Subject: Servo gearbox for our cutting gantries

We build laser cutting machines. Each gantry axis is driven by a pinion on a servo gearbox, and we want a compact, coaxial planetary gearbox with a flange output for that job. We need 5,000 a year and aim at a purchase price of about €350.

The ratio is 7:1. The output carries 80 N m rated and 250 N m in a rare emergency stop. At the hub face the pinion adds 3,300 N radially and 1,700 N axially, either way. Input speed is 3,000 rpm rated and 6,000 rpm peak. Backlash at the output may be 4 arcmin at most, or it shows in the cut edge. We expect 15,000 hours at rated load without regreasing.

Motors are 130 frame servos of up to 1.5 kW in start-stop duty. They have a 110 mm pilot up to 6 mm high, four M8 screws on a 145 mm circle, and a plain shaft of 19 or 28 mm, 50 to 60 mm long. Our fitters must be able to change a motor with hand keys and without opening the gear room.

On the machine side we need a 90 h7 pilot, 10 mm long, and a flange 118 mm across and 7 mm thick, with eight M5 screws on a 109 mm circle. The hub face stands 30 mm ahead of the flange face. The hub is 63 h7 and 6 mm high, with a 31.5 H7 recess, eight M6 threads on a 50 mm circle and a 6 H7 dowel hole midway between two of them.

The carriage leaves 145 x 145 mm across and 155 mm from motor face to hub face. Every kilogram costs us acceleration, so please stay under 5 kg.

The shop is at 0 to 40 °C, with metal dust and some splashing: IP54 with the motor fitted. The gearbox housing may reach 90 °C.

## Design

**What the pinion asks for**

80 N m at 7:1 is 11.4 N m at the input, about 12 with losses; I rate the input at 13. The emergency stop is 250 / 7 = 36 N m. The hub turns at 430 rpm rated and 860 peak. The hard targets are 4 arcmin together with a large side load right at the hub face, inside 155 mm of length.

**Gears in a 90 mm pilot**

One planetary stage with a fixed ring gives 1 + ring/sun. I take 18 and 108 teeth of module 0.6, with planets of 44 teeth on a 19 mm radius. Three planets stand 32.9 mm apart and are 27.9 mm over their tips. Four would stand 26.9 mm apart and collide, so it is three.

Each planet pin carries 80 / (3 x 0.019) = 1,400 N, and 4,390 N in an emergency. The sun's flanks see 751 N normal force on a 16 mm face, with radii of curvature of 2.16 and 5.29 mm. That is about 1,050 MPa of Hertz pressure before load factors. That calls for case-hardened, ground teeth, so sun and planets are 16MnCr5. In the ring the planet lies in a hollow flank and the same force gives about 500 MPa. Tempered 42CrMo4 at 30 HRC endures about 750 MPa, so the ring needs no hardening after its teeth are cut.

Helical teeth would run more quietly. A straight ring, however, can be broached in a pass, and the price aim decides for spur teeth. For the same reason the ring is cut directly in the housing. A separate ring would add a fit to the mesh errors and a joint that has to hold 250 x 6/7 = 214 N m.

Backlash follows from the play I allow: 0.010 mm at the sun, 0.015 at the ring and 0.004 in the needles. At the pin that is (0.010 + 0.015) / 2 + 0.004 = 0.0165 mm, or 3.0 arcmin on 19 mm. This leaves little room for eccentricity. The sun therefore has no bearing at its tip and centres itself between the planets, and each planet set is matched, then rolled in the ring with a master sun before the gearbox is closed.

**Holding the hub**

Pins held at one end would tilt under load and spoil the tooth contact. The carrier therefore has a wall on each side of the planets: hub and three posts in one forging, and a turned plate behind. The pins are pressed into both, and their holes are reamed with the two bolted together.

A bearing sits on each side of the gears. I choose tapered rollers, because balls in the same rings would carry far less and the hours would suffer. Set back to back, their load centres lie about 52 mm apart, with the hub face 16 mm ahead of the front one. 3,300 N at the hub is then about 4.3 kN in front and 1.0 kN behind. Face to face, the centres would close to about 27 mm and the front load would rise to about 7 kN.

The front bearing is 55 x 80 x 17. The rear one is 50 x 72 x 15, so that the M4 threads of the motor joint still fit between its seat and the 89.5 mm barrel. A shim picked by gauging sets 0.01 mm of preload.

**Getting hold of a plain motor shaft**

A separate coupling would cost some 30 mm more length and break the 155 mm limit. Instead the input shaft is a socket that takes the 28 mm shaft directly, and the 19 mm one through a slit bushing. A collar with one M8 screw closes it. At 38 N m the screw pulls about 24 kN. The collar hinges on its far side, with levers of 42.5 and 22 mm, so it presses with 46 kN. At a friction of 0.12 that holds over 100 N m on a 19 mm shaft, against 36 N m needed.

The screw lies 20.5 mm off the axis, and a 12 mm hole in the adapter lies in line with it, closed by a rubber plug. The 13 mm screw head cannot fall out through that hole.

The input shaft runs in one sealed ball bearing, 40 x 62 x 12. The sun is pressed into its end: 0.025 mm of interference over 15 mm, backed by a hard knurl.

**The adapter**

A round adapter would have to surround M8 bosses on a 145 mm circle and come out near 160 mm, over the limit. A 130 mm square with its corners cut just takes them. I estimate 0.76 kg in aluminium. In iron the same shape would be about 2 kg and take the gearbox past 5 kg. At 5,000 a year a die pays, so it is a die casting in A380. Only the fits, faces and holes are machined. The joint face, the register and the bearing seat are turned in one chucking.

When the housing warms by 70 °C, the aluminium seat grows away from the steel bearing ring by 62 x 11e-6 x 70 = 0.05 mm. An O-ring in the seat keeps the ring from creeping. Eight M4 screws clamp the joint with about 30 kN. At a friction of 0.12 they hold about 148 N m, and only the motor's 36 N m passes there.

**Keeping grease in and dust out**

The input lip runs on 45 mm at 6,000 rpm, which is 14 m/s, so that seal is FKM. The output lip on 70 mm sees about 3 m/s, which suits NBR. Its ageing over 15,000 hours near 90 °C is not yet checked; if it hardens too soon, this seal becomes FKM too. A second O-ring lies under the housing's spigot. There is no breather, and about 25 g of grease is meant to stay in for life. No cable or hose belongs to the gearbox.

**Assembly and service**

The front cone, washers and pins go onto the carrier, and the carrier goes into the housing from the front. Needle cages, planets, rear washers and the rear cup follow from behind. The plate, carrying its shim and rear cone, is pressed on and held by three M5 screws. Then comes the output seal.

The input shaft is built up with sun, bearing and collar, and enters the adapter from the gear side. The clamp screw and bushing go in from the motor side. The greased halves are then joined while the sun is turned into mesh.

To change a motor, the fitter pulls the plug, turns the shaft until the clamp screw faces the hole, loosens it and takes out four M8 screws. The gear room stays shut. In refitting, the clamp screw is tightened last.

**Check against the brief**

- Ratio: met, exactly 7.
- Interfaces, both shafts and motor change: met. The machine side is drawn to the brief's sizes. The motor's 6 mm pilot has a 7 mm recess, and a 60 mm shaft ends 2 mm short of the socket's floor.
- Envelope: met, 130 x 131.7 mm over the plug head and 138 mm long, within 145 x 145 x 155.
- Mass under 5 kg: met by estimate, 4.2 kg; to be weighed.
- Backlash of 4 arcmin: to be tested; 3.0 from the nominal play.
- 80 N m rated and 250 N m emergency: to be tested. The emergency raises the sun's nominal flank pressure to about 1,860 MPa. Case-hardened flanks bear about 2,400 in rare peaks, but load factors come on top: flanks and tooth roots must be calculated to ISO 6336 before release. Half of the 250 N m also passes from the rear plate to the posts. The friction of its three screws holds only about 60 N m there (27 kN x 0.12 x 19 mm), so the planet pins must take the rest in bending, about 1.1 kN each. Their 9 mm ends are still to be checked for this; if they fail, the plate needs dowels.
- Hub loads and 15,000 hours: to be tested. Of the two main bearings the rear one is the shorter-lived, at an estimated 20,000 hours with full side load and a steady pull. The lives of the needles and the grease have yet to be worked out.
- 6,000 rpm and IP54: to be tested.
- 90 °C housing: to be tested. At 1.5 kW and an assumed 5% loss, 75 W must leave, partly through the machine's plate; its share in a 40 °C shop remains to be calculated. Rated torque and speed together would be 3.6 kW, which is not a continuous duty here.
- Price of about €350: not costed; it needs quotes before release. The die-cast adapter, the broached ring and the spur teeth serve it.

The weakest point is the gear set. Its backlash and flank pressure hold only with ground flanks. That grinding is sent out, and no sun or planet may go into mesh before it. The tolerances in the ring mesh could use up its play if all lay at their limits, so a tight set has to be exchanged at assembly.

design.py (build123d, millimetres) builds the pieces and their assembly, and ends with product, the parts list, where each made piece names the folder of its shop programs. Its other words: bodies: what moves as one, the first standing still; joins: how the copies of a body hold; joints: a tree, each at 0 in the pose drawn; flexible: thin and springy; couples: gears, screws, belts and cables; order: each copy with the way it comes from, and how far; show: about six seconds of the product at work; part_of: the larger machine; yearly: how many are made in a year; spec: the ratings, loads, sizes and flows of such a product; tools: tool points with their payload; tolerances: datums, sizes and fits that matter, by piece. Part 1 of 2:

FILE: design.py
"""Flange-output planetary servo gearbox: frame 90, one stage, 7:1, for a 130 frame motor with a 19 or 28 shaft."""
import math
from functools import cache

from build123d import *

MODULE, PRESSURE_ANGLE = 0.6, 20
SUN_TEETH, PLANET_TEETH, RING_TEETH, PLANETS = 18, 44, 108, 3
ORBIT_R, SUN_SHIFT = 19, 0.5  # the sun meshes at 23 degrees with even sliding, the ring at 18
# Off each tooth: 0.010 of play at the sun, which floats, and 0.015 at the ring; with the needles' play, 3 arcmin at the hub.
THINNING, RING_THINNING = 0.005, 0.01
# After hardening a gear grinder finishes the flanks of sun and planets to ISO 1328 grade 4, with 0.003 of tip relief and, on the sun,
# 0.003 of crowning and a 0.005 taper against its wind-up. That work is sent out: the hob leaves its stock, and the teeth are drawn at their ground size
ROOT_R, FACE_W = 0.2, 16
RATIO = 1 + RING_TEETH / SUN_TEETH


def mesh_shift(teeth):
    """The profile shift that a mesh with that sum (inside: difference) of teeth needs to run at ORBIT_R."""
    alpha = math.radians(PRESSURE_ANGLE)
    working = math.acos(MODULE * teeth / 2 * math.cos(alpha) / ORBIT_R)
    return teeth * (math.tan(working) - working - math.tan(alpha) + alpha) / (2 * math.tan(alpha))


PLANET_SHIFT = mesh_shift(SUN_TEETH + PLANET_TEETH) - SUN_SHIFT
RING_SHIFT = mesh_shift(RING_TEETH - PLANET_TEETH) + PLANET_SHIFT
SUN_TIP_D = MODULE * (SUN_TEETH + 2 + 2 * SUN_SHIFT)
PLANET_TIP_D = MODULE * (PLANET_TEETH + 2 + 2 * PLANET_SHIFT)
RING_TIP_D = 63.7  # shortened to clear the planets' root fillets

# ---- Bought parts: bore, outside, width
FRONT_BEARING, REAR_BEARING = (55, 80, 17), (50, 72, 15)  # 32911 and 32910, back to back
CUP_W = {FRONT_BEARING: 14, REAR_BEARING: 12}
CUP_RACE = {FRONT_BEARING: (70, 76), REAR_BEARING: (63, 68.2)}  # small and large diameters
CONE_RACE = {FRONT_BEARING: (61.6, 65.6), REAR_BEARING: (55.9, 59.1)}
CONE_RIBS = {FRONT_BEARING: (63, 68.5), REAR_BEARING: (57, 62)}
ROLLER = {FRONT_BEARING: (4.6, 5.1, 11.2, 33), REAR_BEARING: (4, 4.4, 9.3, 29.8)}  # both diameters, length, radius to the small end
ROLLERS, ROLLER_Z, ROLLER_LEAN, CAGE_T, CAGE_PROUD = 30, 2.2, 10.7, 0.8, 1
CAGE_ROOM = 3  # the catalogue's free room behind each cup
INPUT_BEARING, INPUT_BALLS = (40, 62, 12), 14  # 6908-2RZ C3, sealed, as it lies outside the grease room
OUTPUT_SEAL = (70, 82, 6)
INPUT_SEAL = (45, 62, 7)
SEAL_GRIP, LIP_GRIP = 0.3, 0.8  # as sold, over the bore and under the shaft
O_RING_CORD, GROOVE_W, GROOVE_H = 1.5, 2, 1.15
NEEDLE_CAGE, NEEDLE_L, NEEDLES, NEEDLE_PLAY = (15, 20, 16), 13, 14, 0.004  # K 15 x 20 x 16; the grade of its needles sets the play
SHAFT_CLIP = (37.5, 1.85, 1.75, 4.4, 6)  # DIN 471 40: groove diameter, groove width, thickness, back, lug
BORE_CLIP = (65, 2.15, 2, -5.5, -7.3)  # DIN 472 62, likewise
CAP_SCREW = {4: (7, 3), 5: (8.5, 4), 8: (13, 6)}  # ISO 4762: head diameter, key
PITCH = {4: 0.7, 5: 0.8, 6: 1, 8: 1.25}
CLEARANCE = {4: 4.5, 5: 5.5, 8: 8.4}

# ---- Fits and edges
PRESS, LIGHT_PRESS, SLIP, SNUG = 0.02, 0.015, 0.03, 0.015  # on the diameter
EDGE, LEAD_IN, CORNER_R, TAP_MOUTH = 0.3, 0.5, 0.5, 0.2

# ---- Motor adapter, from the motor face
BLOCK_W, BLOCK_H, BLOCK_CORNER, BLOCK_CORNER_R, CAST_R = 130, 45.5, 12, 4, 1.5
BLOCK_BEVEL, BEVEL_R = 1.2, 0.8
DRAFT = 1.5
CORE_DRAFT, CAST_STOCK, WALL = 1, 0.5, 4.5
NECK_FOOT_D, NECK_D, NECK_Z, NECK_STEP = 95, 94, 64, 2
BARREL_D, ADAPTER_H = 89.5, 78
PLUG_X, PLUG_SEAT_Y, PLUG_Z = -20.5, -64.2, 30  # in line with the clamp screw
PLUG_HOLE_D = 12
PAD_W, PAD_PROUD, PAD_DRAFT, PAD_BLEND_W, PAD_BLEND_H = 17, 0.2, 1, 4, 0.8
MOTOR_PILOT_D, MOTOR_PILOT_H = 110, 7  # 130 frame servo flange
MOTOR_PCD, MOTOR_THREAD, MOTOR_THREAD_L, MOTOR_DRILL_L = 145, 8, 16, 21  # 130 frame servo flange
MOTOR_BOSS_D, MOTOR_CORE_D, MOTOR_CORE_L, BAY_W, RIB = 14, 6.6, 38.5, 56, 4
DECK_Z = BLOCK_H - WALL
BOSS_D, BOSS_Z, BOSS_HOLE_D = 69, 40, 58  # round the input bearing; the clamp collar passes its shoulder
NECK_POCKET_D, NECK_POCKET_Z, JOINT_RIB, JOINT_CORE_L = 85, 60.5, 7, 16
INPUT_BEARING_Z = 42.5
# H7, with an O-ring that keeps the outer ring from creeping, hot or cold. Its play and the bearing's let the sun float between the planets.
INPUT_SEAT_D = INPUT_BEARING[1] + SNUG
SEAT_GROOVE_Z = INPUT_BEARING_Z + (INPUT_BEARING[2] - GROOVE_W) / 2
BORE_CLIP_Z = INPUT_BEARING_Z + INPUT_BEARING[2]
INPUT_SEAL_Z = BORE_CLIP_Z + BORE_CLIP[1]
WELL_D, WELL_Z = 71, 64  # room for the rear bearing's cage and the carrier plate
REGISTER_D, SPIGOT_H = REAR_BEARING[1] + 2 * GROOVE_W, 5  # H6; the O-ring lies round the rear cup, under the housing's spigot
REGISTER_Z = ADAPTER_H - SPIGOT_H - GROOVE_H
JOINT_PCD, JOINT_SCREWS, JOINT_THREAD, JOINT_SCREW_L = 82.5, 8, 4, 45  # class 12.9 at 3 N m, which the aluminium under the heads bears
JOINT_SEAT_Z, JOINT_SEAT_D, JOINT_THREAD_L, JOINT_DRILL_L = DECK_Z + 0.5, 8, 10, 12.5

# ---- Housing, from its joint face
HOUSING_H, NOSE_D, NOSE_EDGE = 53, 89, 0.7
PILOT_D, PILOT_H, PILOT_LEAD, REAR_PILOT_H = 90, 10, 2.5, 6  # the front pilot is h7
FLANGE_D, FLANGE_Z, FLANGE_T = 118, 23, 7
FLANGE_PCD, FLANGE_HOLES, FLANGE_HOLE_D = 109, 8, 5.5
FLANGE_TOP = FLANGE_Z + FLANGE_T
SPIGOT_D = REGISTER_D - SNUG
CUP_SEAT_D, REAR_SEAT_D = FRONT_BEARING[1] - PRESS, REAR_BEARING[1] - PRESS / 2  # about N6 and K6
FRONT_RELIEF_D, REAR_RELIEF_D = 73, 66.8  # the cups' shoulders, clear of the cages and of the ring's roots
WASHER_T, WASHER_D, WASHER_BORE, END_PLAY = 0.5, 23.5, 10.2, 0.3
WINDOW_H = FACE_W + 2 * WASHER_T + END_PLAY  # between the carrier's walls; the ring's teeth are as long
SEAL_SEAT_Z = HOUSING_H - LEAD_IN - OUTPUT_SEAL[2]
FRONT_SEAT_Z = SEAL_SEAT_Z - FRONT_BEARING[2]
RING_TOP = FRONT_SEAT_Z - CAGE_ROOM
RING_Z = RING_TOP - WINDOW_H
REAR_SEAT_Z = RING_Z - CAGE_ROOM
LABEL_Z, LABEL_H, LABEL_L, LABEL_T, LABEL_ANGLE = 4, 10, 70, 0.2, -90

# ---- Carrier, from the seat of its plate. The hub has the sizes of ISO 9409-1-50, but eight screws and the dowel between two of them
HUB_D, HUB_H, HUB_EDGE, HUB_STANDOUT = 63, 6, 0.8, 30  # h7; its face stands 30 ahead of the flange
RECESS_D, RECESS_H = 31.5, 12  # H7
HUB_PCD, HUB_HOLES, HUB_THREAD, DOWEL_D, DOWEL_ANGLE = 50, 8, 6, 6, -22.5
HUB_THREAD_L, HUB_DRILL_L, DOWEL_L = 10, 12, 8
CARRIER_H = FLANGE_TOP + HUB_STANDOUT - RING_Z
SHOULDER_Z = SEAL_SEAT_Z - RING_Z
JOURNAL_D, REAR_JOURNAL_D = FRONT_BEARING[0] + PRESS, REAR_BEARING[0] + LIGHT_PRESS  # m5
POSTS_D, POST_ANGLE, WINDOW_W = 54.5, 180 / PLANETS, 29
LIP_D, LIP_H = REAR_JOURNAL_D + SNUG, 2  # the posts' lips centre the plate by its journal
SUN_ROOM_D, SUN_ROOM_H = 22, WINDOW_H + 2
PIN_HOLE_D, PIN_HOLE_L = 9, 10  # reamed through plate and carrier while they are bolted together
PIN_D, PIN_RACE_L, STUB_D, STUB_L = NEEDLE_CAGE[0], FACE_W + 0.1, PIN_HOLE_D + LIGHT_PRESS, 9  # both ends alike
PIN_L = PIN_RACE_L + 2 * STUB_L
PIN_VENT_D = 4  # lets the air out of the blind hole
PLANET_BORE = NEEDLE_CAGE[1] + NEEDLE_PLAY  # the needles' outer raceway

# ---- Carrier plate, from its rear face; preload shim
SHIM_T, SHIM_BORE = 1, 51.2  # ground in grades from 0.4 to 1.2, in steps of 0.01, and picked for 0.01 of preload
PLATE_D, PLATE_RIM_T = 58, 2.5
PLATE_H = PLATE_RIM_T + SHIM_T + REAR_BEARING[2] + CAGE_ROOM
PRELOAD_PCD, PRELOAD_THREAD, PRELOAD_SCREW_L, PRELOAD_THREAD_L, PRELOAD_DRILL_L = 38, 5, 25, 10.5, 13  # class 12.9 at 9 N m
PRELOAD_SEAT_D, PRELOAD_SEAT_Z = 9, 5.3

# ---- Input shaft, from the mouth of its socket; clamp; sun
SOCKET_Z, SOCKET_D, SOCKET_BORE, SOCKET_L = 21, 31, 28, 41  # takes a 28 motor shaft
SLIT_W, SLIT_L = 2.2, 18.5
CLAMP_D, CLAMP_H, CLAMP_SLIT = 57, 18, 2
CLAMP_THREAD, CLAMP_SCREW_L, CLAMP_SEAT_Y, CLAMP_SEAT_D = 8, 20, 10, 14  # class 12.9 at 38 N m: it grips a 19 shaft with 110 N m
BALANCE_D, BALANCE_R, BALANCE_ANGLES = 7.5, 22, (-36, 44)  # holes that offset the slits and the screw's seat
# Driven flush, the pin stands in a closed hole of the socket and keeps the slack collar on; off the middle, it lets the collar fit one way up only.
CLAMP_PIN, CLAMP_PIN_Z, KEEPER_D = (2, 14), 6, 2.4
SHAFT_NECK_D, SHAFT_NECK_Z, SHAFT_H = 20, 43.5, 64.5
SHAFT_SEAT_D, SHAFT_SEAT_Z = INPUT_BEARING[0] + PRESS / 2, INPUT_BEARING_Z - SOCKET_Z
SHAFT_LAND_Z = SHAFT_SEAT_Z + INPUT_BEARING[2]
MOTOR_SHAFT_D, BUSHING_L, BUSHING_RIM_D, BUSHING_RIM_T, BUSHING_SLIT = 19, 30, 30.5, 1.5, 1.5
BUSHING_D = SOCKET_BORE - PRESS  # about g7
# The ground shank enters first and centres the sun; its hard straight knurl then cuts into the narrow end of the bore, and shuts it against the grease.
SUN_SEAT_D, SUN_SEAT_L, SUN_SHANK_L, SUN_GRIP = 9.5, 16, 15, 0.025
KNURL_HOLE_D, KNURL_GRIP, KNURL_END = 8.5, 0.08, 22.5
SUN_SHANK_D, KNURL_D, SUN_FACE_W = SUN_SEAT_D + SUN_GRIP, KNURL_HOLE_D + KNURL_GRIP, 19.5

# ---- Access plug, 70 Shore A
PLUG_HEAD_D, PLUG_HEAD_T = 20, 2.5
PLUG_STEM_L, PLUG_NECK_L, PLUG_GRIP, PLUG_BEAD_D, PLUG_TIP_D, PLUG_HOLLOW_D = 8, 4.6, 0.2, 12.8, 11.2, 9

UP = (Align.CENTER, Align.CENTER, Align.MIN)
DOWN = (Align.CENTER, Align.CENTER, Align.MAX)

# ---- Turned outlines: (diameter, z), with "C" for a chamfer or "R" for a radius; each runs upward
HOUSING_SPIGOT = [(SPIGOT_D, -SPIGOT_H, "C", EDGE), (SPIGOT_D, 0, "R", CORNER_R)]
HOUSING_OUTSIDE = [
    (BARREL_D, 0, "C", EDGE), (BARREL_D, FLANGE_Z - REAR_PILOT_H - 0.5), (PILOT_D, FLANGE_Z - REAR_PILOT_H),
    (PILOT_D, FLANGE_Z, "R", CORNER_R), (FLANGE_D, FLANGE_Z, "C", EDGE), (FLANGE_D, FLANGE_TOP, "C", EDGE),
    (PILOT_D, FLANGE_TOP, "R", CORNER_R), (PILOT_D, FLANGE_TOP + PILOT_H), (NOSE_D, FLANGE_TOP + PILOT_H + PILOT_LEAD),
    (NOSE_D, HOUSING_H, "C", NOSE_EDGE)]
HOUSING_INSIDE = [
    (REAR_SEAT_D, -SPIGOT_H, "C", EDGE), (REAR_SEAT_D, REAR_SEAT_Z, "R", CORNER_R), (REAR_RELIEF_D, REAR_SEAT_Z),
    (REAR_RELIEF_D, RING_Z, "R", CORNER_R), (RING_TIP_D, RING_Z, "C", EDGE), (RING_TIP_D, RING_TOP, "C", EDGE),
    (FRONT_RELIEF_D, RING_TOP, "R", CORNER_R), (FRONT_RELIEF_D, FRONT_SEAT_Z), (CUP_SEAT_D, FRONT_SEAT_Z, "R", CORNER_R),
    (CUP_SEAT_D, SEAL_SEAT_Z, "C", EDGE), (OUTPUT_SEAL[1], SEAL_SEAT_Z, "R", CORNER_R), (OUTPUT_SEAL[1], HOUSING_H, "C", LEAD_IN)]
CARRIER_OUTSIDE = [
    (POSTS_D, -LIP_H, "C", LEAD_IN), (POSTS_D, WINDOW_H + 0.5), (JOURNAL_D, WINDOW_H + 2), (JOURNAL_D, SHOULDER_Z, "R", CORNER_R),
    (OUTPUT_SEAL[0], SHOULDER_Z, "C", EDGE), (OUTPUT_SEAL[0], CARRIER_H - HUB_H, "C", LEAD_IN), (HUB_D, CARRIER_H - HUB_H, "R", CORNER_R), (HUB_D, CARRIER_H, "C", HUB_EDGE)]
CARRIER_REAR_BORE = [(LIP_D, -LIP_H, "C", EDGE), (LIP_D, 0, "R", CORNER_R), (SUN_ROOM_D, 0, "C", EDGE), (SUN_ROOM_D, SUN_ROOM_H, "R", CORNER_R), (0, SUN_ROOM_H)]
CARRIER_RECESS = [(0, CARRIER_H - RECESS_H), (RECESS_D, CARRIER_H - RECESS_H, "R", CORNER_R), (RECESS_D, CARRIER_H, "C", LEAD_IN)]
PLATE_OUTSIDE = [(PLATE_D, 0, "C", EDGE), (PLATE_D, PLATE_RIM_T, "C", EDGE), (REAR_JOURNAL_D, PLATE_RIM_T, "R", CORNER_R), (REAR_JOURNAL_D, PLATE_H, "C", LEAD_IN)]
PLATE_INSIDE = [(SUN_ROOM_D, 0, "C", LEAD_IN), (SUN_ROOM_D, PLATE_H, "C", EDGE)]
SHAFT_OUTSIDE = [
    (SOCKET_D - SLIP, 0, "C", LEAD_IN), (SOCKET_D - SLIP, CLAMP_H, "R", CORNER_R), (SHAFT_SEAT_D, CLAMP_H, "C", LEAD_IN), (SHAFT_SEAT_D, SHAFT_LAND_Z, "R", CORNER_R),
    (INPUT_SEAL[0], SHAFT_LAND_Z, "C", EDGE), (INPUT_SEAL[0], SHAFT_NECK_Z, "C", 1), (SHAFT_NECK_D, SHAFT_NECK_Z, "R", 1.5), (SHAFT_NECK_D, SHAFT_H, "C", LEAD_IN)]
SHAFT_INSIDE = [
    (SOCKET_BORE, 0, "C", LEAD_IN), (SOCKET_BORE, SOCKET_L, "R", CORNER_R), (KNURL_HOLE_D, SOCKET_L), (KNURL_HOLE_D, SHAFT_H - SUN_SEAT_L),
    (SUN_SEAT_D, SHAFT_H - SUN_SEAT_L), (SUN_SEAT_D, SHAFT_H, "C", EDGE)]
SUN_OUTSIDE = [
    (KNURL_D, -KNURL_END, "C", LEAD_IN), (KNURL_D, -SUN_SEAT_L + 0.2), (SUN_SHANK_D, -SUN_SHANK_L), (SUN_SHANK_D, 0, "R", EDGE),
    (SUN_TIP_D, 0, "C", EDGE), (SUN_TIP_D, SUN_FACE_W, "C", LEAD_IN)]
PLANET_OUTSIDE = [(PLANET_TIP_D, 0, "C", EDGE), (PLANET_TIP_D, FACE_W, "C", EDGE)]
PLANET_INSIDE = [(PLANET_BORE, 0, "C", EDGE), (PLANET_BORE, FACE_W, "C", EDGE)]
PIN_OUTSIDE = [
    (STUB_D, 0, "C", LEAD_IN), (STUB_D, STUB_L, "R", CORNER_R), (PIN_D, STUB_L, "C", EDGE),
    (PIN_D, PIN_L - STUB_L, "C", EDGE), (STUB_D, PIN_L - STUB_L, "R", CORNER_R), (STUB_D, PIN_L, "C", LEAD_IN)]
CLAMP_OUTSIDE = [(CLAMP_D, 0, "C", LEAD_IN), (CLAMP_D, CLAMP_H, "C", LEAD_IN)]
CLAMP_INSIDE = [(SOCKET_D, 0, "C", LEAD_IN), (SOCKET_D, CLAMP_H, "C", LEAD_IN)]
BUSHING_OUTSIDE = [(BUSHING_RIM_D, -BUSHING_RIM_T, "C", EDGE), (BUSHING_RIM_D, 0), (BUSHING_D, 0, "R", CORNER_R), (BUSHING_D, BUSHING_L, "C", LEAD_IN)]
BUSHING_INSIDE = [(MOTOR_SHAFT_D, -BUSHING_RIM_T, "C", LEAD_IN), (MOTOR_SHAFT_D, BUSHING_L, "C", LEAD_IN)]
ADAPTER_PILOT = [(MOTOR_PILOT_D, 0, "C", LEAD_IN), (MOTOR_PILOT_D, MOTOR_PILOT_H, "R", CORNER_R), (MOTOR_PILOT_D - 4, MOTOR_PILOT_H)]
ADAPTER_BORE = [
    (BOSS_HOLE_D, BOSS_Z), (BOSS_HOLE_D, INPUT_BEARING_Z), (INPUT_SEAT_D, INPUT_BEARING_Z, "R", CORNER_R),
    (INPUT_SEAT_D, WELL_Z - LEAD_IN), (INPUT_SEAT_D + 2 * LEAD_IN, WELL_Z)]
ADAPTER_REGISTER = [(WELL_D - 2, REGISTER_Z), (REGISTER_D, REGISTER_Z, "R", CORNER_R), (REGISTER_D, ADAPTER_H, "C", LEAD_IN)]
ADAPTER_RIM = [(BARREL_D + 1, ADAPTER_H - EDGE - 0.5), (BARREL_D - 2 * EDGE, ADAPTER_H)]


def half_section(corners):
    """The closed outline of a turned body, right of its axis."""
    with BuildSketch(Plane.XZ) as section:
        points = [(c[0] / 2, c[1]) for c in corners]
        clockwise = sum(a[0] * b[1] - b[0] * a[1] for a, b in zip(points, points[1:] + points[:1])) < 0
        Polygon(*(points[::-1] if clockwise else points), align=None)
        for d, z, kind, size in (c for c in corners if len(c) == 4):
            corner = section.vertices().sort_by_distance((d / 2, z, 0))[0]
            chamfer(corner, size) if kind == "C" else fillet(corner, size)
    return section.sketch


def solid_section(outside):
    return half_section([(0, outside[0][1]), *outside, (0, outside[-1][1])])


def polar(radius, angle):
    return radius * math.cos(math.radians(angle)), radius * math.sin(math.radians(angle))


def drilled(d, depth, thread=None, thread_l=0, mouth=EDGE):
    """A blind hole down from z = 0, with the drill's 140 degree point; a thread stands at its major diameter."""
    top = thread or d
    steps = [(thread, -thread_l), (d, -thread_l)] if thread else []
    with BuildPart() as hole:
        revolve(half_section([(0, 0), (top + 2 * mouth, 0), (top, -mouth), *steps, (d, -depth), (0, -depth - d / 2 * math.tan(math.radians(20)))]), Axis.Z)
    return hole.part


def tap_drill(thread):
    return round(thread - PITCH[thread] + 0.01, 1)


def tapped(thread, thread_l, drill_l):
    return drilled(tap_drill(thread), drill_l, thread, thread_l, TAP_MOUTH)


def tooth_gap(teeth, shift, inner=False):
    """One involute tooth gap on +X, of a wheel or (inner) of the ring."""
    alpha, pitch_r = math.radians(PRESSURE_ANGLE), MODULE * teeth / 2
    base_r, way = pitch_r * math.cos(alpha), 1 if inner else -1
    root_r, open_r = pitch_r + MODULE * (shift + 1.25 * way), pitch_r + MODULE * (shift - 1.1 * way)
    width = MODULE * (math.pi / 2 + way * 2 * shift * math.tan(alpha)) + (RING_THINNING if inner else THINNING)

    def flank(r):
        roll = math.acos(base_r / max(r, base_r))
        return polar(r, math.degrees(width / (2 * pitch_r) + way * (math.tan(alpha) - alpha - math.tan(roll) + roll)))

    points = [flank(root_r + (open_r - root_r) * k / 10) for k in range(11)]
    root, mouth = points[0], points[-1]
    with BuildSketch() as gap:
        with BuildLine():
            Spline(*points)
            mirror(about=Plane.XZ)
            ThreePointArc(root, (root_r, 0), (root[0], -root[1]))
            ThreePointArc(mouth, (open_r, 0), (mouth[0], -mouth[1]))
        make_face()
        fillet([v for v in gap.vertices() if abs(v.X - root[0]) < 1e-4], ROOT_R)
    return gap.sketch


@cache
def tooth_gaps(teeth, shift, inner=False):
    """All gaps of a gear that has a tooth on +X."""
    gap = tooth_gap(teeth, shift, inner)
    with BuildSketch() as gaps:
        with PolarLocations(0, teeth, start_angle=180 / teeth):
            add(gap)
    return gaps.sketch


# ---------------------------------------------------------------- made pieces

@cache
def make_housing():
    with BuildPart() as housing:
        revolve(half_section(HOUSING_SPIGOT + HOUSING_OUTSIDE + HOUSING_INSIDE[::-1]), Axis.Z)
        with Locations((0, 0, FLANGE_TOP)), PolarLocations(FLANGE_PCD / 2, FLANGE_HOLES):
            CounterSinkHole(FLANGE_HOLE_D / 2, FLANGE_HOLE_D / 2 + EDGE, FLANGE_T + 1, counter_sink_angle=90)
        with Locations(Rot(180, 0, 0)), PolarLocations(JOINT_PCD / 2, JOINT_SCREWS):
            add(tapped(JOINT_THREAD, JOINT_THREAD_L, JOINT_DRILL_L), mode=Mode.SUBTRACT)
        extrude(tooth_gaps(RING_TEETH, RING_SHIFT, inner=True), HOUSING_H, dir=(0, 0, 1), mode=Mode.SUBTRACT)
    return housing.part


@cache
def make_carrier():
    with BuildPart() as carrier:
        revolve(half_section(CARRIER_OUTSIDE + CARRIER_RECESS[::-1] + CARRIER_REAR_BORE[::-1]), Axis.Z)
        with BuildSketch(Plane.XY.offset(WINDOW_H)):  # planet windows, which leave three posts
            with PolarLocations(2 * ORBIT_R, PLANETS):
                SlotCenterToCenter(2 * ORBIT_R, WINDOW_W)
        extrude(amount=-WINDOW_H - LIP_H, mode=Mode.SUBTRACT)
        with Locations(Pos(0, 0, WINDOW_H) * Rot(180, 0, 0)), PolarLocations(ORBIT_R, PLANETS):
            add(drilled(PIN_HOLE_D, PIN_HOLE_L), mode=Mode.SUBTRACT)
        with Locations(Rot(180, 0, 0)), PolarLocations(PRELOAD_PCD / 2, PLANETS, start_angle=POST_ANGLE):
            add(tapped(PRELOAD_THREAD, PRELOAD_THREAD_L, PRELOAD_DRILL_L), mode=Mode.SUBTRACT)
        with Locations((0, 0, CARRIER_H)):
            with PolarLocations(HUB_PCD / 2, HUB_HOLES):
                add(tapped(HUB_THREAD, HUB_THREAD_L, HUB_DRILL_L), mode=Mode.SUBTRACT)
            with Locations(polar(HUB_PCD / 2, DOWEL_ANGLE)):
                add(drilled(DOWEL_D, DOWEL_L), mode=Mode.SUBTRACT)
    return carrier.part


@cache
def make_carrier_plate():
    """The carrier's rear wall. Its pin holes go right through, so that a puller can bear on the pins."""
    with BuildPart() as plate:
        revolve(half_section(PLATE_OUTSIDE + PLATE_INSIDE[::-1]), Axis.Z)
        with Locations((0, 0, PLATE_H)), PolarLocations(ORBIT_R, PLANETS):
            CounterSinkHole(PIN_HOLE_D / 2, PIN_HOLE_D / 2 + EDGE, counter_sink_angle=90)
        with Locations(Rot(180, 0, 0)), PolarLocations(PRELOAD_PCD / 2, PLANETS, start_angle=POST_ANGLE):
            CounterBoreHole(CLEARANCE[PRELOAD_THREAD] / 2, PRELOAD_SEAT_D / 2, PRELOAD_SEAT_Z)
    return plate.part


@cache
def make_planet_gear():
    with BuildPart() as planet:
        revolve(half_section(PLANET_OUTSIDE + PLANET_INSIDE[::-1]), Axis.Z)
        extrude(tooth_gaps(PLANET_TEETH, PLANET_SHIFT), FACE_W, dir=(0, 0, 1), mode=Mode.SUBTRACT)
    return planet.part


@cache
def make_sun_gear():
    with BuildPart() as sun:
        revolve(solid_section(SUN_OUTSIDE), Axis.Z)
        extrude(tooth_gaps(SUN_TEETH, SUN_SHIFT), SUN_FACE_W, dir=(0, 0, 1), both=True, mode=Mode.SUBTRACT)
    return sun.part


@cache
def make_planet_pin():
    with BuildPart() as pin:
        revolve(solid_section(PIN_OUTSIDE), Axis.Z)
        Hole(PIN_VENT_D / 2)
    return pin.part


@cache
def make_thrust_washer():
    with BuildPart() as washer:
        with BuildSketch():
            Circle(WASHER_D / 2)
            Circle(WASHER_BORE / 2, mode=Mode.SUBTRACT)
        extrude(amount=WASHER_T)
    return washer.part


@cache
def make_preload_shim():
    with BuildPart() as shim:
        with BuildSketch():
            Circle(PLATE_D / 2)
            Circle(SHIM_BORE / 2, mode=Mode.SUBTRACT)
        extrude(amount=SHIM_T)
    return shim.part


@cache
def make_input_shaft():
    with BuildPart() as shaft:
        revolve(half_section(SHAFT_OUTSIDE + SHAFT_INSIDE[::-1]), Axis.Z)
        with BuildSketch(Plane.XY.offset(SHAFT_SEAT_Z)):
            Circle(INPUT_SEAL[0] / 2)
            Circle(SHAFT_CLIP[0] / 2, mode=Mode.SUBTRACT)
        extrude(amount=-SHAFT_CLIP[1], mode=Mode.SUBTRACT)
        Box(INPUT_SEAL[0], SLIT_W, SLIT_L, align=UP, mode=Mode.SUBTRACT)
        with Locations(Plane.XZ * Pos(0, CLAMP_PIN_Z)):
            Cylinder(KEEPER_D / 2, SOCKET_D, align=DOWN, mode=Mode.SUBTRACT)
    return shaft.part


@cache
def make_clamp_collar():
    with BuildPart() as collar:
        revolve(half_section(CLAMP_OUTSIDE + CLAMP_INSIDE[::-1]), Axis.Z)
        Box(CLAMP_D, CLAMP_SLIT, CLAMP_H, align=(Align.MAX, Align.CENTER, Align.MIN), mode=Mode.SUBTRACT)
        with Locations(Plane.XZ * Pos(PLUG_X, CLAMP_H / 2)):
            Hole(CLAMP_THREAD / 2)
            Cylinder(CLEARANCE[CLAMP_THREAD] / 2, CLAMP_D, align=UP, mode=Mode.SUBTRACT)
            with Locations((0, 0, CLAMP_SEAT_Y)):
                Cylinder(CLAMP_SEAT_D / 2, CLAMP_D, align=UP, mode=Mode.SUBTRACT)
        with Locations(Plane.XZ * Pos(0, CLAMP_PIN_Z)):
            Cylinder(CLAMP_PIN[0] / 2, CLAMP_D, align=DOWN, mode=Mode.SUBTRACT)
        with Locations(*(polar(BALANCE_R, angle) for angle in BALANCE_ANGLES)):
            Hole(BALANCE_D / 2)
    return collar.part


@cache
def make_bushing():
    with BuildPart() as bushing:
        revolve(half_section(BUSHING_OUTSIDE + BUSHING_INSIDE[::-1]), Axis.Z)
        Box(BUSHING_RIM_D, BUSHING_SLIT, 3 * BUSHING_L, align=(Align.MAX, Align.CENTER, Align.CENTER), mode=Mode.SUBTRACT)
    return bushing.part


def drafted(d, height, draft=DRAFT):
    """What is left of a diameter after that height of draft."""
    return d - 2 * height * math.tan(math.radians(draft))


@cache
def adapter_casting():
    """The die casting, with stock on the faces that are machined."""
    foot, stock = Plane.XY.offset(-CAST_STOCK), 2 * CAST_STOCK
    room_w, room_h = BLOCK_W - 2 * WALL, DECK_Z + CAST_STOCK
    seat_z, floor_z, top_z = INPUT_BEARING_Z + CAST_STOCK, REGISTER_Z + CAST_STOCK, ADAPTER_H + CAST_STOCK
    with BuildPart() as casting:
        with BuildSketch(foot) as block:
            Rectangle(BLOCK_W, BLOCK_W)
            chamfer(block.vertices(), BLOCK_CORNER)
            fillet(block.vertices(), BLOCK_CORNER_R)
        extrude(amount=BLOCK_H + CAST_STOCK, taper=DRAFT)
        chamfer(casting.edges().group_by(Axis.Z)[-1], BLOCK_BEVEL)
        fillet(casting.edges().filter_by(lambda edge: edge.bounding_box().size.Z < 0.01 and edge.center().Z > 0), BEVEL_R)
        # pad under the plug
        pad_face = Plane(origin=(PLUG_X, -BLOCK_W / 2 - PAD_PROUD, 0), x_dir=(1, 0, 0), z_dir=(0, *polar(1, 180 - PAD_DRAFT)))
        for depth, spread in ((0, 0), (PAD_BLEND_H, PAD_BLEND_W)):
            with BuildSketch(pad_face.offset(-depth)):
                with BuildLine():
                    half, lean = PAD_W / 2 + spread, PLUG_Z * math.tan(math.radians(PAD_DRAFT))
                    sides = Polyline((-half, PLUG_Z), (-half - lean, -2 * stock), (half + lean, -2 * stock), (half, PLUG_Z))
                    ThreePointArc(sides @ 1, (0, PLUG_Z + half), sides @ 0)
                make_face()
        loft()
        split(bisect_by=foot)
        # neck
        revolve(half_section([
            (0, DECK_Z), (NECK_FOOT_D + 8, DECK_Z), (NECK_FOOT_D + 8, BLOCK_H), (NECK_FOOT_D, BLOCK_H, "R", CAST_R), (NECK_D, NECK_Z, "R", 1),
            (NECK_D - 2 * NECK_STEP, NECK_Z + NECK_STEP, "R", 1), (BARREL_D, top_z), (0, top_z)]), Axis.Z)
        # room for the clamp, with four bays between the arcs that centre the motor
        with BuildSketch(foot) as room:
            Circle(MOTOR_PILOT_D / 2 - CAST_STOCK)
            Rectangle(room_w, BAY_W)
            Rectangle(BAY_W, room_w)
            fillet(room.vertices(), 3)
        extrude(amount=room_h, taper=DRAFT, mode=Mode.SUBTRACT)
        fillet(casting.edges(Select.LAST).group_by(Axis.Z)[-1], CAST_R)
        # pockets round the motor's screw bosses
        with BuildSketch(foot) as pockets:
            Rectangle(room_w, room_w)
            Rectangle(BLOCK_W, BAY_W + 2 * RIB, mode=Mode.SUBTRACT)
            Rectangle(BAY_W + 2 * RIB, BLOCK_W, mode=Mode.SUBTRACT)
            Circle(MOTOR_PILOT_D / 2 - CAST_STOCK + RIB, mode=Mode.SUBTRACT)
            with PolarLocations(MOTOR_PCD / 2 + MOTOR_BOSS_D, 4, start_angle=45):
                SlotOverall(3 * MOTOR_BOSS_D, MOTOR_BOSS_D, mode=Mode.SUBTRACT)
            fillet([v for v in pockets.vertices() if min(abs(v.X), abs(v.Y)) < BAY_W / 2 + RIB + 0.1 or max(abs(v.X), abs(v.Y)) > room_w / 2 - 0.1], CAST_R)
        extrude(amount=room_h, taper=CORE_DRAFT, mode=Mode.SUBTRACT)
        fillet(casting.edges(Select.LAST).group_by(Axis.Z)[-1], 0.6)
        with Locations(foot), PolarLocations(MOTOR_PCD / 2, 4, start_angle=45):
            Cone(MOTOR_CORE_D / 2, drafted(MOTOR_CORE_D, MOTOR_CORE_L, CORE_DRAFT) / 2, MOTOR_CORE_L, align=UP, mode=Mode.SUBTRACT)
        # bearing boss, its cored bore, and pockets between the screw ribs
        with Locations((0, 0, BOSS_Z)):
            Cone(BOSS_D / 2 - 0.5, BOSS_D / 2 - 0.3, DECK_Z - BOSS_Z, align=UP)
        bearing_d, register_d = INPUT_BEARING[1] - stock + 0.2, REGISTER_D - stock + 0.2
        revolve(solid_section([
            (BOSS_HOLE_D - stock, BOSS_Z), (BOSS_HOLE_D - stock - 0.3, seat_z), (drafted(bearing_d, WELL_Z - seat_z), seat_z, "R", 0.8), (bearing_d, WELL_Z),
            (drafted(WELL_D, 2 * (floor_z - WELL_Z)), WELL_Z, "R", CAST_R), (WELL_D, floor_z), (drafted(register_d, 2 * (top_z - floor_z)), floor_z, "R", 0.8),
            (register_d, top_z)]), Axis.Z, mode=Mode.SUBTRACT)
        with BuildSketch(Plane.XY.offset(DECK_Z)) as kidneys:
            Circle(NECK_POCKET_D / 2)
            Circle(BOSS_D / 2, mode=Mode.SUBTRACT)
            with PolarLocations(JOINT_PCD / 2, JOINT_SCREWS):
                Rectangle(NECK_D - BOSS_D, JOINT_RIB, mode=Mode.SUBTRACT)
            fillet(kidneys.vertices(), 2)
        extrude(amount=NECK_POCKET_Z - DECK_Z, dir=(0, 0, 1), taper=DRAFT, mode=Mode.SUBTRACT)
        fillet(casting.edges(Select.LAST).group_by(Axis.Z)[-1], 1)
        for mouth in (Pos(0, 0, DECK_Z), Pos(0, 0, top_z) * Rot(180, 0, 0)):  # cored leads of the screw holes
            with Locations(mouth), PolarLocations(JOINT_PCD / 2, JOINT_SCREWS):
                Cone(JOINT_THREAD / 2, drafted(JOINT_THREAD, JOINT_CORE_L) / 2, JOINT_CORE_L, align=UP, mode=Mode.SUBTRACT)
    return casting.part


@cache
def make_motor_adapter():
    with BuildPart() as adapter:
        add(adapter_casting())
        # motor face with its pilot recess
        revolve(half_section([(0, -1), (2 * BLOCK_W, -1), (2 * BLOCK_W, 0), *ADAPTER_PILOT, (0, MOTOR_PILOT_H)]), Axis.Z, mode=Mode.SUBTRACT)
        # joint face and register; one bore for bearing and seal, with the grooves of O-ring and circlip
        revolve(half_section([(0, REGISTER_Z), *ADAPTER_REGISTER, *ADAPTER_RIM[::-1], (BARREL_D + 1, ADAPTER_H + 1), (0, ADAPTER_H + 1)]), Axis.Z, mode=Mode.SUBTRACT)
        revolve(solid_section(ADAPTER_BORE), Axis.Z, mode=Mode.SUBTRACT)
        with Locations((0, 0, SEAT_GROOVE_Z)):
            Cylinder(INPUT_BEARING[1] / 2 + GROOVE_H, GROOVE_W, align=UP, mode=Mode.SUBTRACT)
        with Locations((0, 0, BORE_CLIP_Z)):
            Cylinder(BORE_CLIP[0] / 2, BORE_CLIP[1], align=UP, mode=Mode.SUBTRACT)
        with Locations(Pos(0, 0, DECK_Z) * Rot(180, 0, 0)), PolarLocations(JOINT_PCD / 2, JOINT_SCREWS):
            CounterBoreHole(CLEARANCE[JOINT_THREAD] / 2, JOINT_SEAT_D / 2, JOINT_SEAT_Z - DECK_Z, ADAPTER_H - DECK_Z)
        with Locations(Rot(180, 0, 0)), PolarLocations(MOTOR_PCD / 2, 4, start_angle=45):
            add(tapped(MOTOR_THREAD, MOTOR_THREAD_L, MOTOR_DRILL_L), mode=Mode.SUBTRACT)
        # key hole for the clamp screw, spot faced for the plug
        with Locations(Plane.XZ * Pos(PLUG_X, PLUG_Z, -PLUG_SEAT_Y)):
            Cylinder(PLUG_HEAD_D / 2, 1, align=UP, mode=Mode.SUBTRACT)
            CounterSinkHole(PLUG_HOLE_D / 2, PLUG_HOLE_D / 2 + LEAD_IN, 2 * WALL, counter_sink_angle=90)
    return adapter.part


@cache
def make_access_plug():
    """Its bead springs out behind the adapter's wall."""
    stem_d = PLUG_HOLE_D + PLUG_GRIP
    with BuildPart() as plug:
        revolve(half_section([
            (0, PLUG_HEAD_T), (PLUG_HEAD_D, PLUG_HEAD_T, "R", 0.5), (PLUG_HEAD_D, 0), (stem_d, 0), (stem_d, -PLUG_NECK_L), (PLUG_BEAD_D, -PLUG_NECK_L - 0.5),
            (PLUG_TIP_D, -PLUG_STEM_L), (PLUG_HOLLOW_D, -PLUG_STEM_L), (PLUG_HOLLOW_D - 0.4, 0, "R", 1), (0, 0)]), Axis.Z)
    return plug.part


@cache
def make_label():
    """Self-adhesive silver film, as it lies on the barrel."""
    arc = math.degrees(LABEL_L / ((BARREL_D + LABEL_T) / 2))
    with BuildPart() as label:
        with BuildSketch(Plane.XZ.rotated((0, 0, -arc / 2))):
            with Locations((BARREL_D / 2, 0)):
                Rectangle(LABEL_T, LABEL_H, align=Align.MIN)
        revolve(axis=Axis.Z, revolution_arc=arc)
    return label.part


# ---------------------------------------------------------------- bought pieces

@cache
def make_cap_screw(d, length):
    head_d, key = CAP_SCREW[d]
    with BuildPart() as screw:
        revolve(solid_section([(d, -length, "C", 0.6), (d, 0), (head_d, 0), (head_d, d, "C", d / 10)]), Axis.Z)
        with BuildSketch(Plane.XY.offset(d)):
            RegularPolygon(key / 2, 6, major_radius=False)
        extrude(amount=-0.55 * d, mode=Mode.SUBTRACT)
    return screw.part


def ball_size(size):
    bore, outside, width = size
    return min(0.3 * (outside - bore), 0.6 * width)


@cache
def make_inner_ring(size, balls):
    """With its balls."""
    bore, outside, width = size
    mean_d, ball_d = (bore + outside) / 2, ball_size(size)
    with BuildPart() as ring:
        revolve(half_section([(bore, 0, "C", LEAD_IN), (mean_d - 0.6 * ball_d, 0), (mean_d - 0.6 * ball_d, width), (bore, width, "C", LEAD_IN)]), Axis.Z)
        with Locations((0, 0, width / 2)), PolarLocations(mean_d / 2, balls):
            Sphere(ball_d / 2, rotation=(0, 90, 0))
    return ring.part


@cache
def make_outer_ring(size):
    """With both its seals."""
    bore, outside, width = size
    mean_d, ball_d = (bore + outside) / 2, ball_size(size)
    land_d = mean_d + 0.6 * ball_d
    with BuildPart() as ring:
        revolve(half_section([(land_d, 0), (outside, 0, "C", LEAD_IN), (outside, width, "C", LEAD_IN), (land_d, width)]), Axis.Z)
        with Locations((0, 0, width / 2)):
            Torus(mean_d / 2, ball_d / 2 + SLIP, mode=Mode.SUBTRACT)
        with Locations((0, 0, LEAD_IN), (0, 0, width - LEAD_IN - 1)):
            add(make_plain_ring(mean_d - 0.6 * ball_d + 0.4, land_d + 1, 1))
    return ring.part


@cache
def make_plain_ring(bore, outside, width):
    with BuildPart() as ring:
        Cylinder(outside / 2, width, align=UP)
        Hole(bore / 2)
    return ring.part


@cache
def make_cup(size):
    """Its back face lies on z = 0."""
    outside, width, race = size[1], CUP_W[size], CUP_RACE[size]
    with BuildPart() as cup:
        revolve(half_section([(race[0], 0), (outside, 0, "C", 0.6), (outside, width, "C", EDGE), (race[1], width)]), Axis.Z)
    return cup.part


@cache
def make_cone(size):
    """With its rollers, and the cage that stands out past its small face."""
    (bore, _, width), race, ribs, rib_z = size, CONE_RACE[size], CONE_RIBS[size], CUP_W[size]
    small_d, large_d, length, radius = ROLLER[size]
    cage = [(2 * (radius + (z - ROLLER_Z) * math.tan(math.radians(ROLLER_LEAN))), z) for z in (-CAGE_PROUD, rib_z + CAGE_PROUD)]
    with BuildPart() as cone:
        revolve(half_section([
            (bore, 0, "C", LEAD_IN), (ribs[0], 0), (ribs[0], 1.5), (race[0], 2), (race[1], rib_z), (ribs[1], rib_z), (ribs[1], width), (bore, width, "C", 0.6)]), Axis.Z)
        with PolarLocations(0, ROLLERS), Locations(Pos(radius, 0, ROLLER_Z) * Rot(0, ROLLER_LEAN, 0)):
            Cone(small_d / 2, large_d / 2, length, align=UP)
        revolve(half_section([*cage, *((d + 2 * CAGE_T, z) for d, z in cage[::-1])]), Axis.Z)
    return cone.part


@cache
def make_needle_cage():
    """About its middle; the cage is sold 0.2 under its nominal width."""
    bore, outside, width = NEEDLE_CAGE
    mean_r, needle_d = (PIN_D + PLANET_BORE) / 4, (outside - bore) / 2
    with BuildPart() as cage:
        Cylinder(mean_r + needle_d / 4, width - 0.2)
        Hole(mean_r - needle_d / 4)
        with PolarLocations(mean_r, NEEDLES):
            Cylinder(needle_d / 2, NEEDLE_L)
    return cage.part


@cache
def make_lip_seal(size):
    """Closed face on top; the sealing lip, below the dust lip, presses on the shaft."""
    bore, outside, width = size
    with BuildPart() as seal:
        revolve(half_section([
            (outside + SEAL_GRIP, 0, "C", LEAD_IN), (outside + SEAL_GRIP, width, "C", EDGE), (outside - 2.5, width), (outside - 3, width - 0.4), (bore + 3, width - 0.4), (bore + 2.5, width),
            (bore + 0.1, width), (bore + 0.1, width - 0.5), (bore + 1.5, width - 1.5), (bore - LIP_GRIP, 1.7), (bore + 1.5, 0.8), (bore + 4.5, 0.8),
            (bore + 4, width - 1.7), (outside - 2.5, width - 1.7), (outside - 2.5, 0)]), Axis.Z)
    return seal.part


@cache
def make_o_ring(bore):
    with BuildPart() as ring:
        Torus((bore + O_RING_CORD) / 2, O_RING_CORD / 2)
    return ring.part


@cache
def make_circlip(clip):
    """Widest (back) on -X, open on +X; back and lug count outward, so they are negative in a bore."""
    groove_d, _, thickness, back, lug = clip
    free_r, hole_r = groove_d / 2 + 0.75 * back, groove_d / 2 + 0.55 * lug
    with BuildPart() as circlip:
        with BuildSketch():
            with Locations((-0.25 * back if back > 0 else 0, 0)):
                Circle(max(free_r, groove_d / 2))
            with Locations((-0.25 * back if back < 0 else 0, 0)):
                Circle(min(free_r, groove_d / 2), mode=Mode.SUBTRACT)
            with PolarLocations(groove_d / 2 + 0.51 * lug, 2, start_angle=-14, angular_range=56):
                Circle(0.49 * abs(lug))
            Polygon((0, 0), polar(groove_d, -10), polar(groove_d, 10), align=None, mode=Mode.SUBTRACT)
            with PolarLocations(hole_r, 2, start_angle=-15, angular_range=60):
                Circle(1.1, mode=Mode.SUBTRACT)
        extrude(amount=thickness)
    return circlip.part


@cache
def make_spring_pin(size):
    d, length = size
    with BuildPart() as pin:
        revolve(half_section([(d / 2, 0), (d, 0, "C", EDGE), (d, length, "C", EDGE), (d / 2, length)]), Axis.Z)
    return pin.part

# ---------------------------------------------------------------- assembly

IN_HOUSING = Pos(0, 0, ADAPTER_H)
IN_CARRIER = IN_HOUSING * Pos(0, 0, RING_Z)
ON_PLATE = IN_CARRIER * Pos(0, 0, -PLATE_H)
ON_SHAFT = Pos(0, 0, SOCKET_Z)
FLIP = Rot(180, 0, 0)
STATIONS = [Rot(0, 0, k * 360 / PLANETS) * Pos(ORBIT_R, 0, 0) for k in range(PLANETS)]
MESH_Z, HUB_Z = ADAPTER_H + RING_Z + WINDOW_H / 2, ADAPTER_H + RING_Z + CARRIER_H
PIN_Z = WINDOW_H - WASHER_T - PIN_RACE_L - STUB_L  # pressed home on the front washer

if __name__ == "__main__":
    assembly = Compound(children=[
        Location() * make_motor_adapter(),  # Motor adapter-1
        IN_HOUSING * make_housing(),  # Housing-1
        IN_CARRIER * make_carrier(),  # Carrier-1
        ON_PLATE * make_carrier_plate(),  # Carrier plate-1
        *[at * Pos(0, 0, MESH_Z - FACE_W / 2) * Rot(0, 0, 180 / PLANET_TEETH) * make_planet_gear() for at in STATIONS],  # Planet gear
        *[at * Pos(0, 0, MESH_Z) * make_needle_cage() for at in STATIONS],  # Needle bearing
        *[at * IN_CARRIER * Pos(0, 0, PIN_Z) * make_planet_pin() for at in STATIONS],  # Planet pin
        *[at * IN_CARRIER * Pos(0, 0, z) * make_thrust_washer() for z in (0, WINDOW_H - WASHER_T) for at in STATIONS],  # Thrust washer
        IN_HOUSING * Pos(0, 0, FRONT_SEAT_Z) * make_cup(FRONT_BEARING),  # Front bearing cup-1
        IN_HOUSING * Pos(0, 0, FRONT_SEAT_Z) * make_cone(FRONT_BEARING),  # Front bearing cone-1
        IN_HOUSING * Pos(0, 0, REAR_SEAT_Z) * FLIP * make_cup(REAR_BEARING),  # Rear bearing cup-1
        IN_HOUSING * Pos(0, 0, REAR_SEAT_Z) * FLIP * make_cone(REAR_BEARING),  # Rear bearing cone-1
        ON_PLATE * Pos(0, 0, PLATE_RIM_T) * make_preload_shim(),  # Preload shim-1
        *[ON_PLATE * Pos(*polar(PRELOAD_PCD / 2, POST_ANGLE + k * 360 / PLANETS), PRELOAD_SEAT_Z) * FLIP * make_cap_screw(PRELOAD_THREAD, PRELOAD_SCREW_L) for k in range(PLANETS)],  # Preload screw with thread lock
        IN_HOUSING * Pos(0, 0, SEAL_SEAT_Z) * make_lip_seal(OUTPUT_SEAL),  # Output seal-1
        ON_SHAFT * make_input_shaft(),  # Input shaft-1
        ON_SHAFT * Pos(0, 0, SHAFT_H) * make_sun_gear(),  # Sun gear-1
        Pos(0, 0, INPUT_BEARING_Z) * make_outer_ring(INPUT_BEARING),  # Input bearing outer ring-1
        Pos(0, 0, INPUT_BEARING_Z) * make_inner_ring(INPUT_BEARING, INPUT_BALLS),  # Input bearing inner ring-1
        Pos(0, 0, SEAT_GROOVE_Z + GROOVE_W / 2) * make_o_ring(INPUT_BEARING[1]),  # Seat O-ring-1
        Pos(0, 0, INPUT_BEARING_Z - SHAFT_CLIP[2]) * make_circlip(SHAFT_CLIP),  # Shaft circlip-1
        Pos(0, 0, INPUT_SEAL_Z - BORE_CLIP[2]) * make_circlip(BORE_CLIP),  # Bore circlip-1
        Pos(0, 0, INPUT_SEAL_Z + INPUT_SEAL[2]) * FLIP * make_lip_seal(INPUT_SEAL),  # Input seal-1
        ON_SHAFT * make_clamp_collar(),  # Clamp collar-1
        Pos(PLUG_X, -CLAMP_SEAT_Y, PLUG_Z) * Rot(90, 0, 0) * make_cap_screw(CLAMP_THREAD, CLAMP_SCREW_L),  # Clamp screw-1
        ON_SHAFT * Pos(0, CLAMP_D / 2, CLAMP_PIN_Z) * Rot(90, 0, 0) * make_spring_pin(CLAMP_PIN),  # Clamp pin-1
        ON_SHAFT * make_bushing(),  # Bushing-1
        Pos(0, 0, REGISTER_Z + GROOVE_H / 2) * make_o_ring(REAR_BEARING[1]),  # O-ring-1
        *[Pos(*polar(JOINT_PCD / 2, k * 360 / JOINT_SCREWS), JOINT_SEAT_Z) * FLIP * make_cap_screw(JOINT_THREAD, JOINT_SCREW_L) for k in range(JOINT_SCREWS)],  # Adapter screw
        Pos(PLUG_X, PLUG_SEAT_Y, PLUG_Z) * Rot(90, 0, 0) * make_access_plug(),  # Access plug-1
        IN_HOUSING * Pos(0, 0, LABEL_Z) * Rot(0, 0, LABEL_ANGLE) * make_label(),  # Label-1
    ])


def copies(name, count):
    return [f"{name}-{k + 1}" for k in range(count)]


def bought(name, material, **more):
    return {"bought": name, "material": material, **more}


ABOVE, BELOW, FRONT, BEHIND = [0, 0, 1], [0, 0, -1], [0, -1, 0], [0, 1, 0]
PIN_PLACES = [polar(ORBIT_R, k * 360 / PLANETS) for k in range(PLANETS)]
WASHERS = copies("Thrust washer", 2 * PLANETS)
RACE, NITRILE = "bearing steel 100Cr6", "rubber NBR"

product = {
    "name": "Planetary servo gearbox, size 90, 7:1, flange output",
    "yearly": 5000,
    "pieces": {
        "Motor adapter": {"folder": "motor_adapter", "material": "aluminium A380", "finish": "#8f8f8b aluminium"},
        "Housing": {"folder": "housing", "material": "alloy steel 42CrMo4", "finish": "#aaa89f nickel"},
        "Carrier": {"folder": "carrier", "material": "alloy steel 42CrMo4", "finish": "steel"},
        "Carrier plate": {"folder": "carrier_plate", "material": "alloy steel 42CrMo4", "finish": "steel"},
        "Planet gear": {"folder": "planet_gear", "material": "case-hardening steel 16MnCr5", "finish": "steel"},
        "Sun gear": {"folder": "sun_gear", "material": "case-hardening steel 16MnCr5", "finish": "steel"},
        "Planet pin": {"folder": "planet_pin", "material": RACE, "finish": "steel"},
        "Thrust washer": {"folder": "thrust_washer", "material": "spring steel", "finish": "steel"},
        "Preload shim": {"folder": "preload_shim", "material": "spring steel", "finish": "steel"},
        "Input shaft": {"folder": "input_shaft", "material": "alloy steel 42CrMo4", "finish": "steel"},
        "Clamp collar": {"folder": "clamp_collar", "material": "alloy steel 42CrMo4", "finish": "blackened steel"},
        "Bushing": {"folder": "bushing", "material": "steel C45", "finish": "blackened steel"},
        "Access plug": {"folder": "access_plug", "material": NITRILE, "finish": "black rubber"},
        "Label": {"folder": "label", "material": "PET", "finish": "#b4b4b0 plastic", "flexible": True},
        "Front bearing cup": bought("tapered roller bearing 32911 P5, 55 x 80 x 17", RACE, grams=100),
        "Front bearing cone": bought("tapered roller bearing 32911 P5, 55 x 80 x 17", RACE, grams=175),
        "Rear bearing cup": bought("tapered roller bearing 32910 P5, 50 x 72 x 15", RACE, grams=65),
        "Rear bearing cone": bought("tapered roller bearing 32910 P5, 50 x 72 x 15", RACE, grams=125),
        "Input bearing outer ring": bought("sealed deep groove ball bearing 6908-2RZ C3, 40 x 62 x 12", RACE, grams=52),
        "Input bearing inner ring": bought("sealed deep groove ball bearing 6908-2RZ C3, 40 x 62 x 12", RACE, grams=60),
        "Needle bearing": bought("needle roller and cage bearing K 15 x 20 x 16", RACE, grams=11),
        "Output seal": bought("radial shaft lip seal 70 x 82 x 6 NBR", NITRILE, finish="#66635f rubber", grams=14),
        "Input seal": bought("radial shaft lip seal 45 x 62 x 7 FKM", "rubber FKM", finish="brown rubber", grams=13),
        "O-ring": {"bought": f"ORING {REAR_BEARING[1]}x{O_RING_CORD}", "material": NITRILE},
        "Seat O-ring": {"bought": f"ORING {INPUT_BEARING[1]}x{O_RING_CORD}", "material": NITRILE},
        "Shaft circlip": bought("circlip DIN 471 40 x 1.75", "spring steel", finish="blackened steel", flexible=True),
        "Bore circlip": bought("circlip DIN 472 62 x 2", "spring steel", finish="blackened steel", flexible=True),
        "Clamp pin": bought("coiled spring pin ISO 8748 2 x 14", "spring steel", finish="blackened steel"),
        "Adapter screw": {"bought": f"ISO4762 M{JOINT_THREAD}x{JOINT_SCREW_L}", "finish": "blackened steel"},
        "Preload screw with thread lock": {"bought": f"ISO4762 M{PRELOAD_THREAD}x{PRELOAD_SCREW_L}", "finish": "blackened steel"},
        "Clamp screw": {"bought": f"ISO4762 M{CLAMP_THREAD}x{CLAMP_SCREW_L}", "finish": "blackened steel"},
    },
    "bodies": {
        "housing": ["Housing-1", "Motor adapter-1"],
        "carrier": ["Carrier-1", "Carrier plate-1", "Front bearing cone-1", "Rear bearing cone-1", "Preload shim-1",
                    *copies("Preload screw with thread lock", PLANETS), *copies("Planet pin", PLANETS), *WASHERS],
        "input": ["Input shaft-1", "Sun gear-1", "Input bearing inner ring-1", "Shaft circlip-1", "Clamp collar-1", "Clamp screw-1", "Clamp pin-1", "Bushing-1"],
        **{f"planet {k}": [f"Planet gear-{k}", f"Needle bearing-{k}"] for k in range(1, PLANETS + 1)},
    },
    "joins": [
        ["Front bearing cup-1", "Housing-1", "press"], ["Rear bearing cup-1", "Housing-1", "press"], ["Output seal-1", "Housing-1", "press"],
        ["Front bearing cone-1", "Carrier-1", "press"], ["Rear bearing cone-1", "Carrier plate-1", "press"],
        *[[pin, wall, "press"] for pin in copies("Planet pin", PLANETS) for wall in ("Carrier-1", "Carrier plate-1")],
        ["Sun gear-1", "Input shaft-1", "press"],
        ["Clamp pin-1", "Clamp collar-1", "press"],  # it springs against its hole, and is drawn as fitted
        ["Input bearing inner ring-1", "Input shaft-1", "press"], ["Shaft circlip-1", "Input shaft-1", "snap"],
        ["Bore circlip-1", "Motor adapter-1", "snap"], ["Input seal-1", "Motor adapter-1", "press"],
        ["Clamp collar-1", "Input shaft-1", "clamp"], ["Bushing-1", "Input shaft-1", "clamp"],  # only snug until the user tightens them on the motor's shaft
        ["Access plug-1", "Motor adapter-1", "snap"], ["Label-1", "Housing-1", "glue"],
    ],
    "joints": [  # all endless; motor, brake, encoder and cables belong to the machine
        {"name": "output", "type": "hinge", "on": "housing", "moves": "carrier", "at": [0, 0, ADAPTER_H + FRONT_SEAT_Z], "axis": ABOVE},
        {"name": "input", "type": "hinge", "on": "housing", "moves": "input", "at": [0, 0, INPUT_BEARING_Z + INPUT_BEARING[2] / 2], "axis": ABOVE},
        *[{"name": f"planet {k + 1}", "type": "hinge", "on": "carrier", "moves": f"planet {k + 1}", "at": [*PIN_PLACES[k], MESH_Z], "axis": ABOVE} for k in range(PLANETS)],
    ],
    "couples": [  # the sun pushes the planets round the fixed ring, and their pins take the carrier along
        {"follows": "output", "drive": "input", "ratio": 1 / RATIO, "between": ["Planet gear-1", "Sun gear-1"]},  # all three planets mesh with the sun
        *[{"follows": f"planet {k}", "drive": "output", "ratio": -RING_TEETH / PLANET_TEETH, "between": [f"Planet gear-{k}", "Housing-1"]} for k in range(1, PLANETS + 1)],
    ],
    "order": [
        {"group": "planet carrier", "steps": [
            {"put": ["Carrier-1"]},
            {"put": ["Front bearing cone-1"], "from": BELOW, "travel": 42},
            {"put": WASHERS[PLANETS:], "from": BELOW, "travel": 22},
            {"put": copies("Planet pin", PLANETS), "from": BELOW, "travel": 30}]},
        {"group": "rear wall", "steps": [  # the shim is picked first: the cone is stood in its cup under 300 N, and its back face gauged from the posts
            # Pressed on, the cone stands further out of its cup: the shim is thinner by 1.85 times the measured interference of cone and journal.
            {"put": ["Carrier plate-1"]},
            {"put": ["Preload shim-1"], "from": ABOVE, "travel": 21},
            {"put": ["Rear bearing cone-1"], "from": ABOVE, "travel": 20}]},
        {"group": "input cartridge", "steps": [
            {"put": ["Input shaft-1"]},
            {"put": ["Sun gear-1"], "from": ABOVE, "travel": 25},
            {"put": ["Input bearing outer ring-1", "Input bearing inner ring-1"], "from": BELOW, "travel": 36},
            {"put": ["Shaft circlip-1"], "from": BELOW, "travel": 24},
            {"put": ["Clamp collar-1"], "from": BELOW, "travel": 20},
            {"put": ["Clamp pin-1"], "from": BEHIND, "travel": 16}]},
        {"group": "motor side", "steps": [
            {"put": ["Motor adapter-1"]},
            {"put": ["Seat O-ring-1"], "from": ABOVE, "travel": 32},
            {"put": ["@input cartridge"], "from": ABOVE, "travel": 60},
            {"put": ["Bore circlip-1"], "from": ABOVE, "travel": 54},
            {"put": ["Input seal-1"], "from": ABOVE, "travel": 52},
            {"put": ["Clamp screw-1"], "path": [[0, -34, 0], [0, 0, -40]]},
            {"put": ["Bushing-1"], "from": BELOW, "travel": 54}]},
        {"put": ["Housing-1"]},
        {"put": ["Front bearing cup-1"], "from": ABOVE, "travel": 26},
        {"put": ["@planet carrier"], "from": ABOVE, "travel": 56},
        {"put": copies("Needle bearing", PLANETS), "from": BELOW, "travel": 34},
        {"put": copies("Planet gear", PLANETS), "from": BELOW, "travel": 34},  # a set within 0.004 in span; rolled with a master sun, and changed if tight or slack
        {"put": WASHERS[:PLANETS], "from": BELOW, "travel": 18},
        {"put": ["Rear bearing cup-1"], "from": BELOW, "travel": 14},
        {"put": ["@rear wall"], "from": BELOW, "travel": 18},
        {"put": copies("Preload screw with thread lock", PLANETS), "from": BELOW, "travel": 33},
        {"put": ["Output seal-1"], "from": ABOVE, "travel": 16},  # over a fitting sleeve
        {"put": ["O-ring-1"], "from": BELOW, "travel": 10},
        {"put": ["@motor side"], "from": BELOW, "travel": 45},  # 25 g of gear grease go in first, and the sun is turned into mesh
        {"put": copies("Adapter screw", JOINT_SCREWS), "from": BELOW, "travel": 90},
        {"put": ["Access plug-1"], "from": FRONT, "travel": 12},
        {"put": ["Label-1"], "from": FRONT, "travel": 35},
    ],
    "tools": [{"on": "Carrier-1", "at": [0, 0, HUB_Z], "payload_kg": 170}],
    "tolerances": {
        "Housing": {"general": "ISO 2768-mK", "datums": [[CUP_SEAT_D / 2 - 2, 0, FRONT_SEAT_Z], [CUP_SEAT_D / 2, 0, FRONT_SEAT_Z + CAGE_ROOM]], "features": [
            {"at": [CUP_SEAT_D / 2, 0, FRONT_SEAT_Z + CAGE_ROOM], "size": "JS6", "ra": 0.8},
            {"at": [REAR_SEAT_D / 2, 0, 0], "size": "JS6", "position": 0.008, "ra": 0.8},
            {"at": [RING_TIP_D / 2, 0, RING_Z + WINDOW_H / 2], "position": 0.01},
            {"at": [SPIGOT_D / 2, 0, -SPIGOT_H / 2], "size": "js5", "position": 0.01},
            {"at": [PILOT_D / 2, 0, FLANGE_TOP + PILOT_H / 2], "size": "h7", "position": 0.02, "ra": 0.8},
            {"at": [OUTPUT_SEAL[1] / 2, 0, SEAL_SEAT_Z + OUTPUT_SEAL[2] / 2], "size": "H8"},
            {"at": [REAR_SEAT_D / 2 - 1.5, 0, REAR_SEAT_Z], "place": 0.04},
            {"at": [*polar(JOINT_PCD / 2, 180 / JOINT_SCREWS), 0], "place": 0.04},
            {"at": [SPIGOT_D / 2 - 1, 0, -SPIGOT_H], "place": 0.04}]},
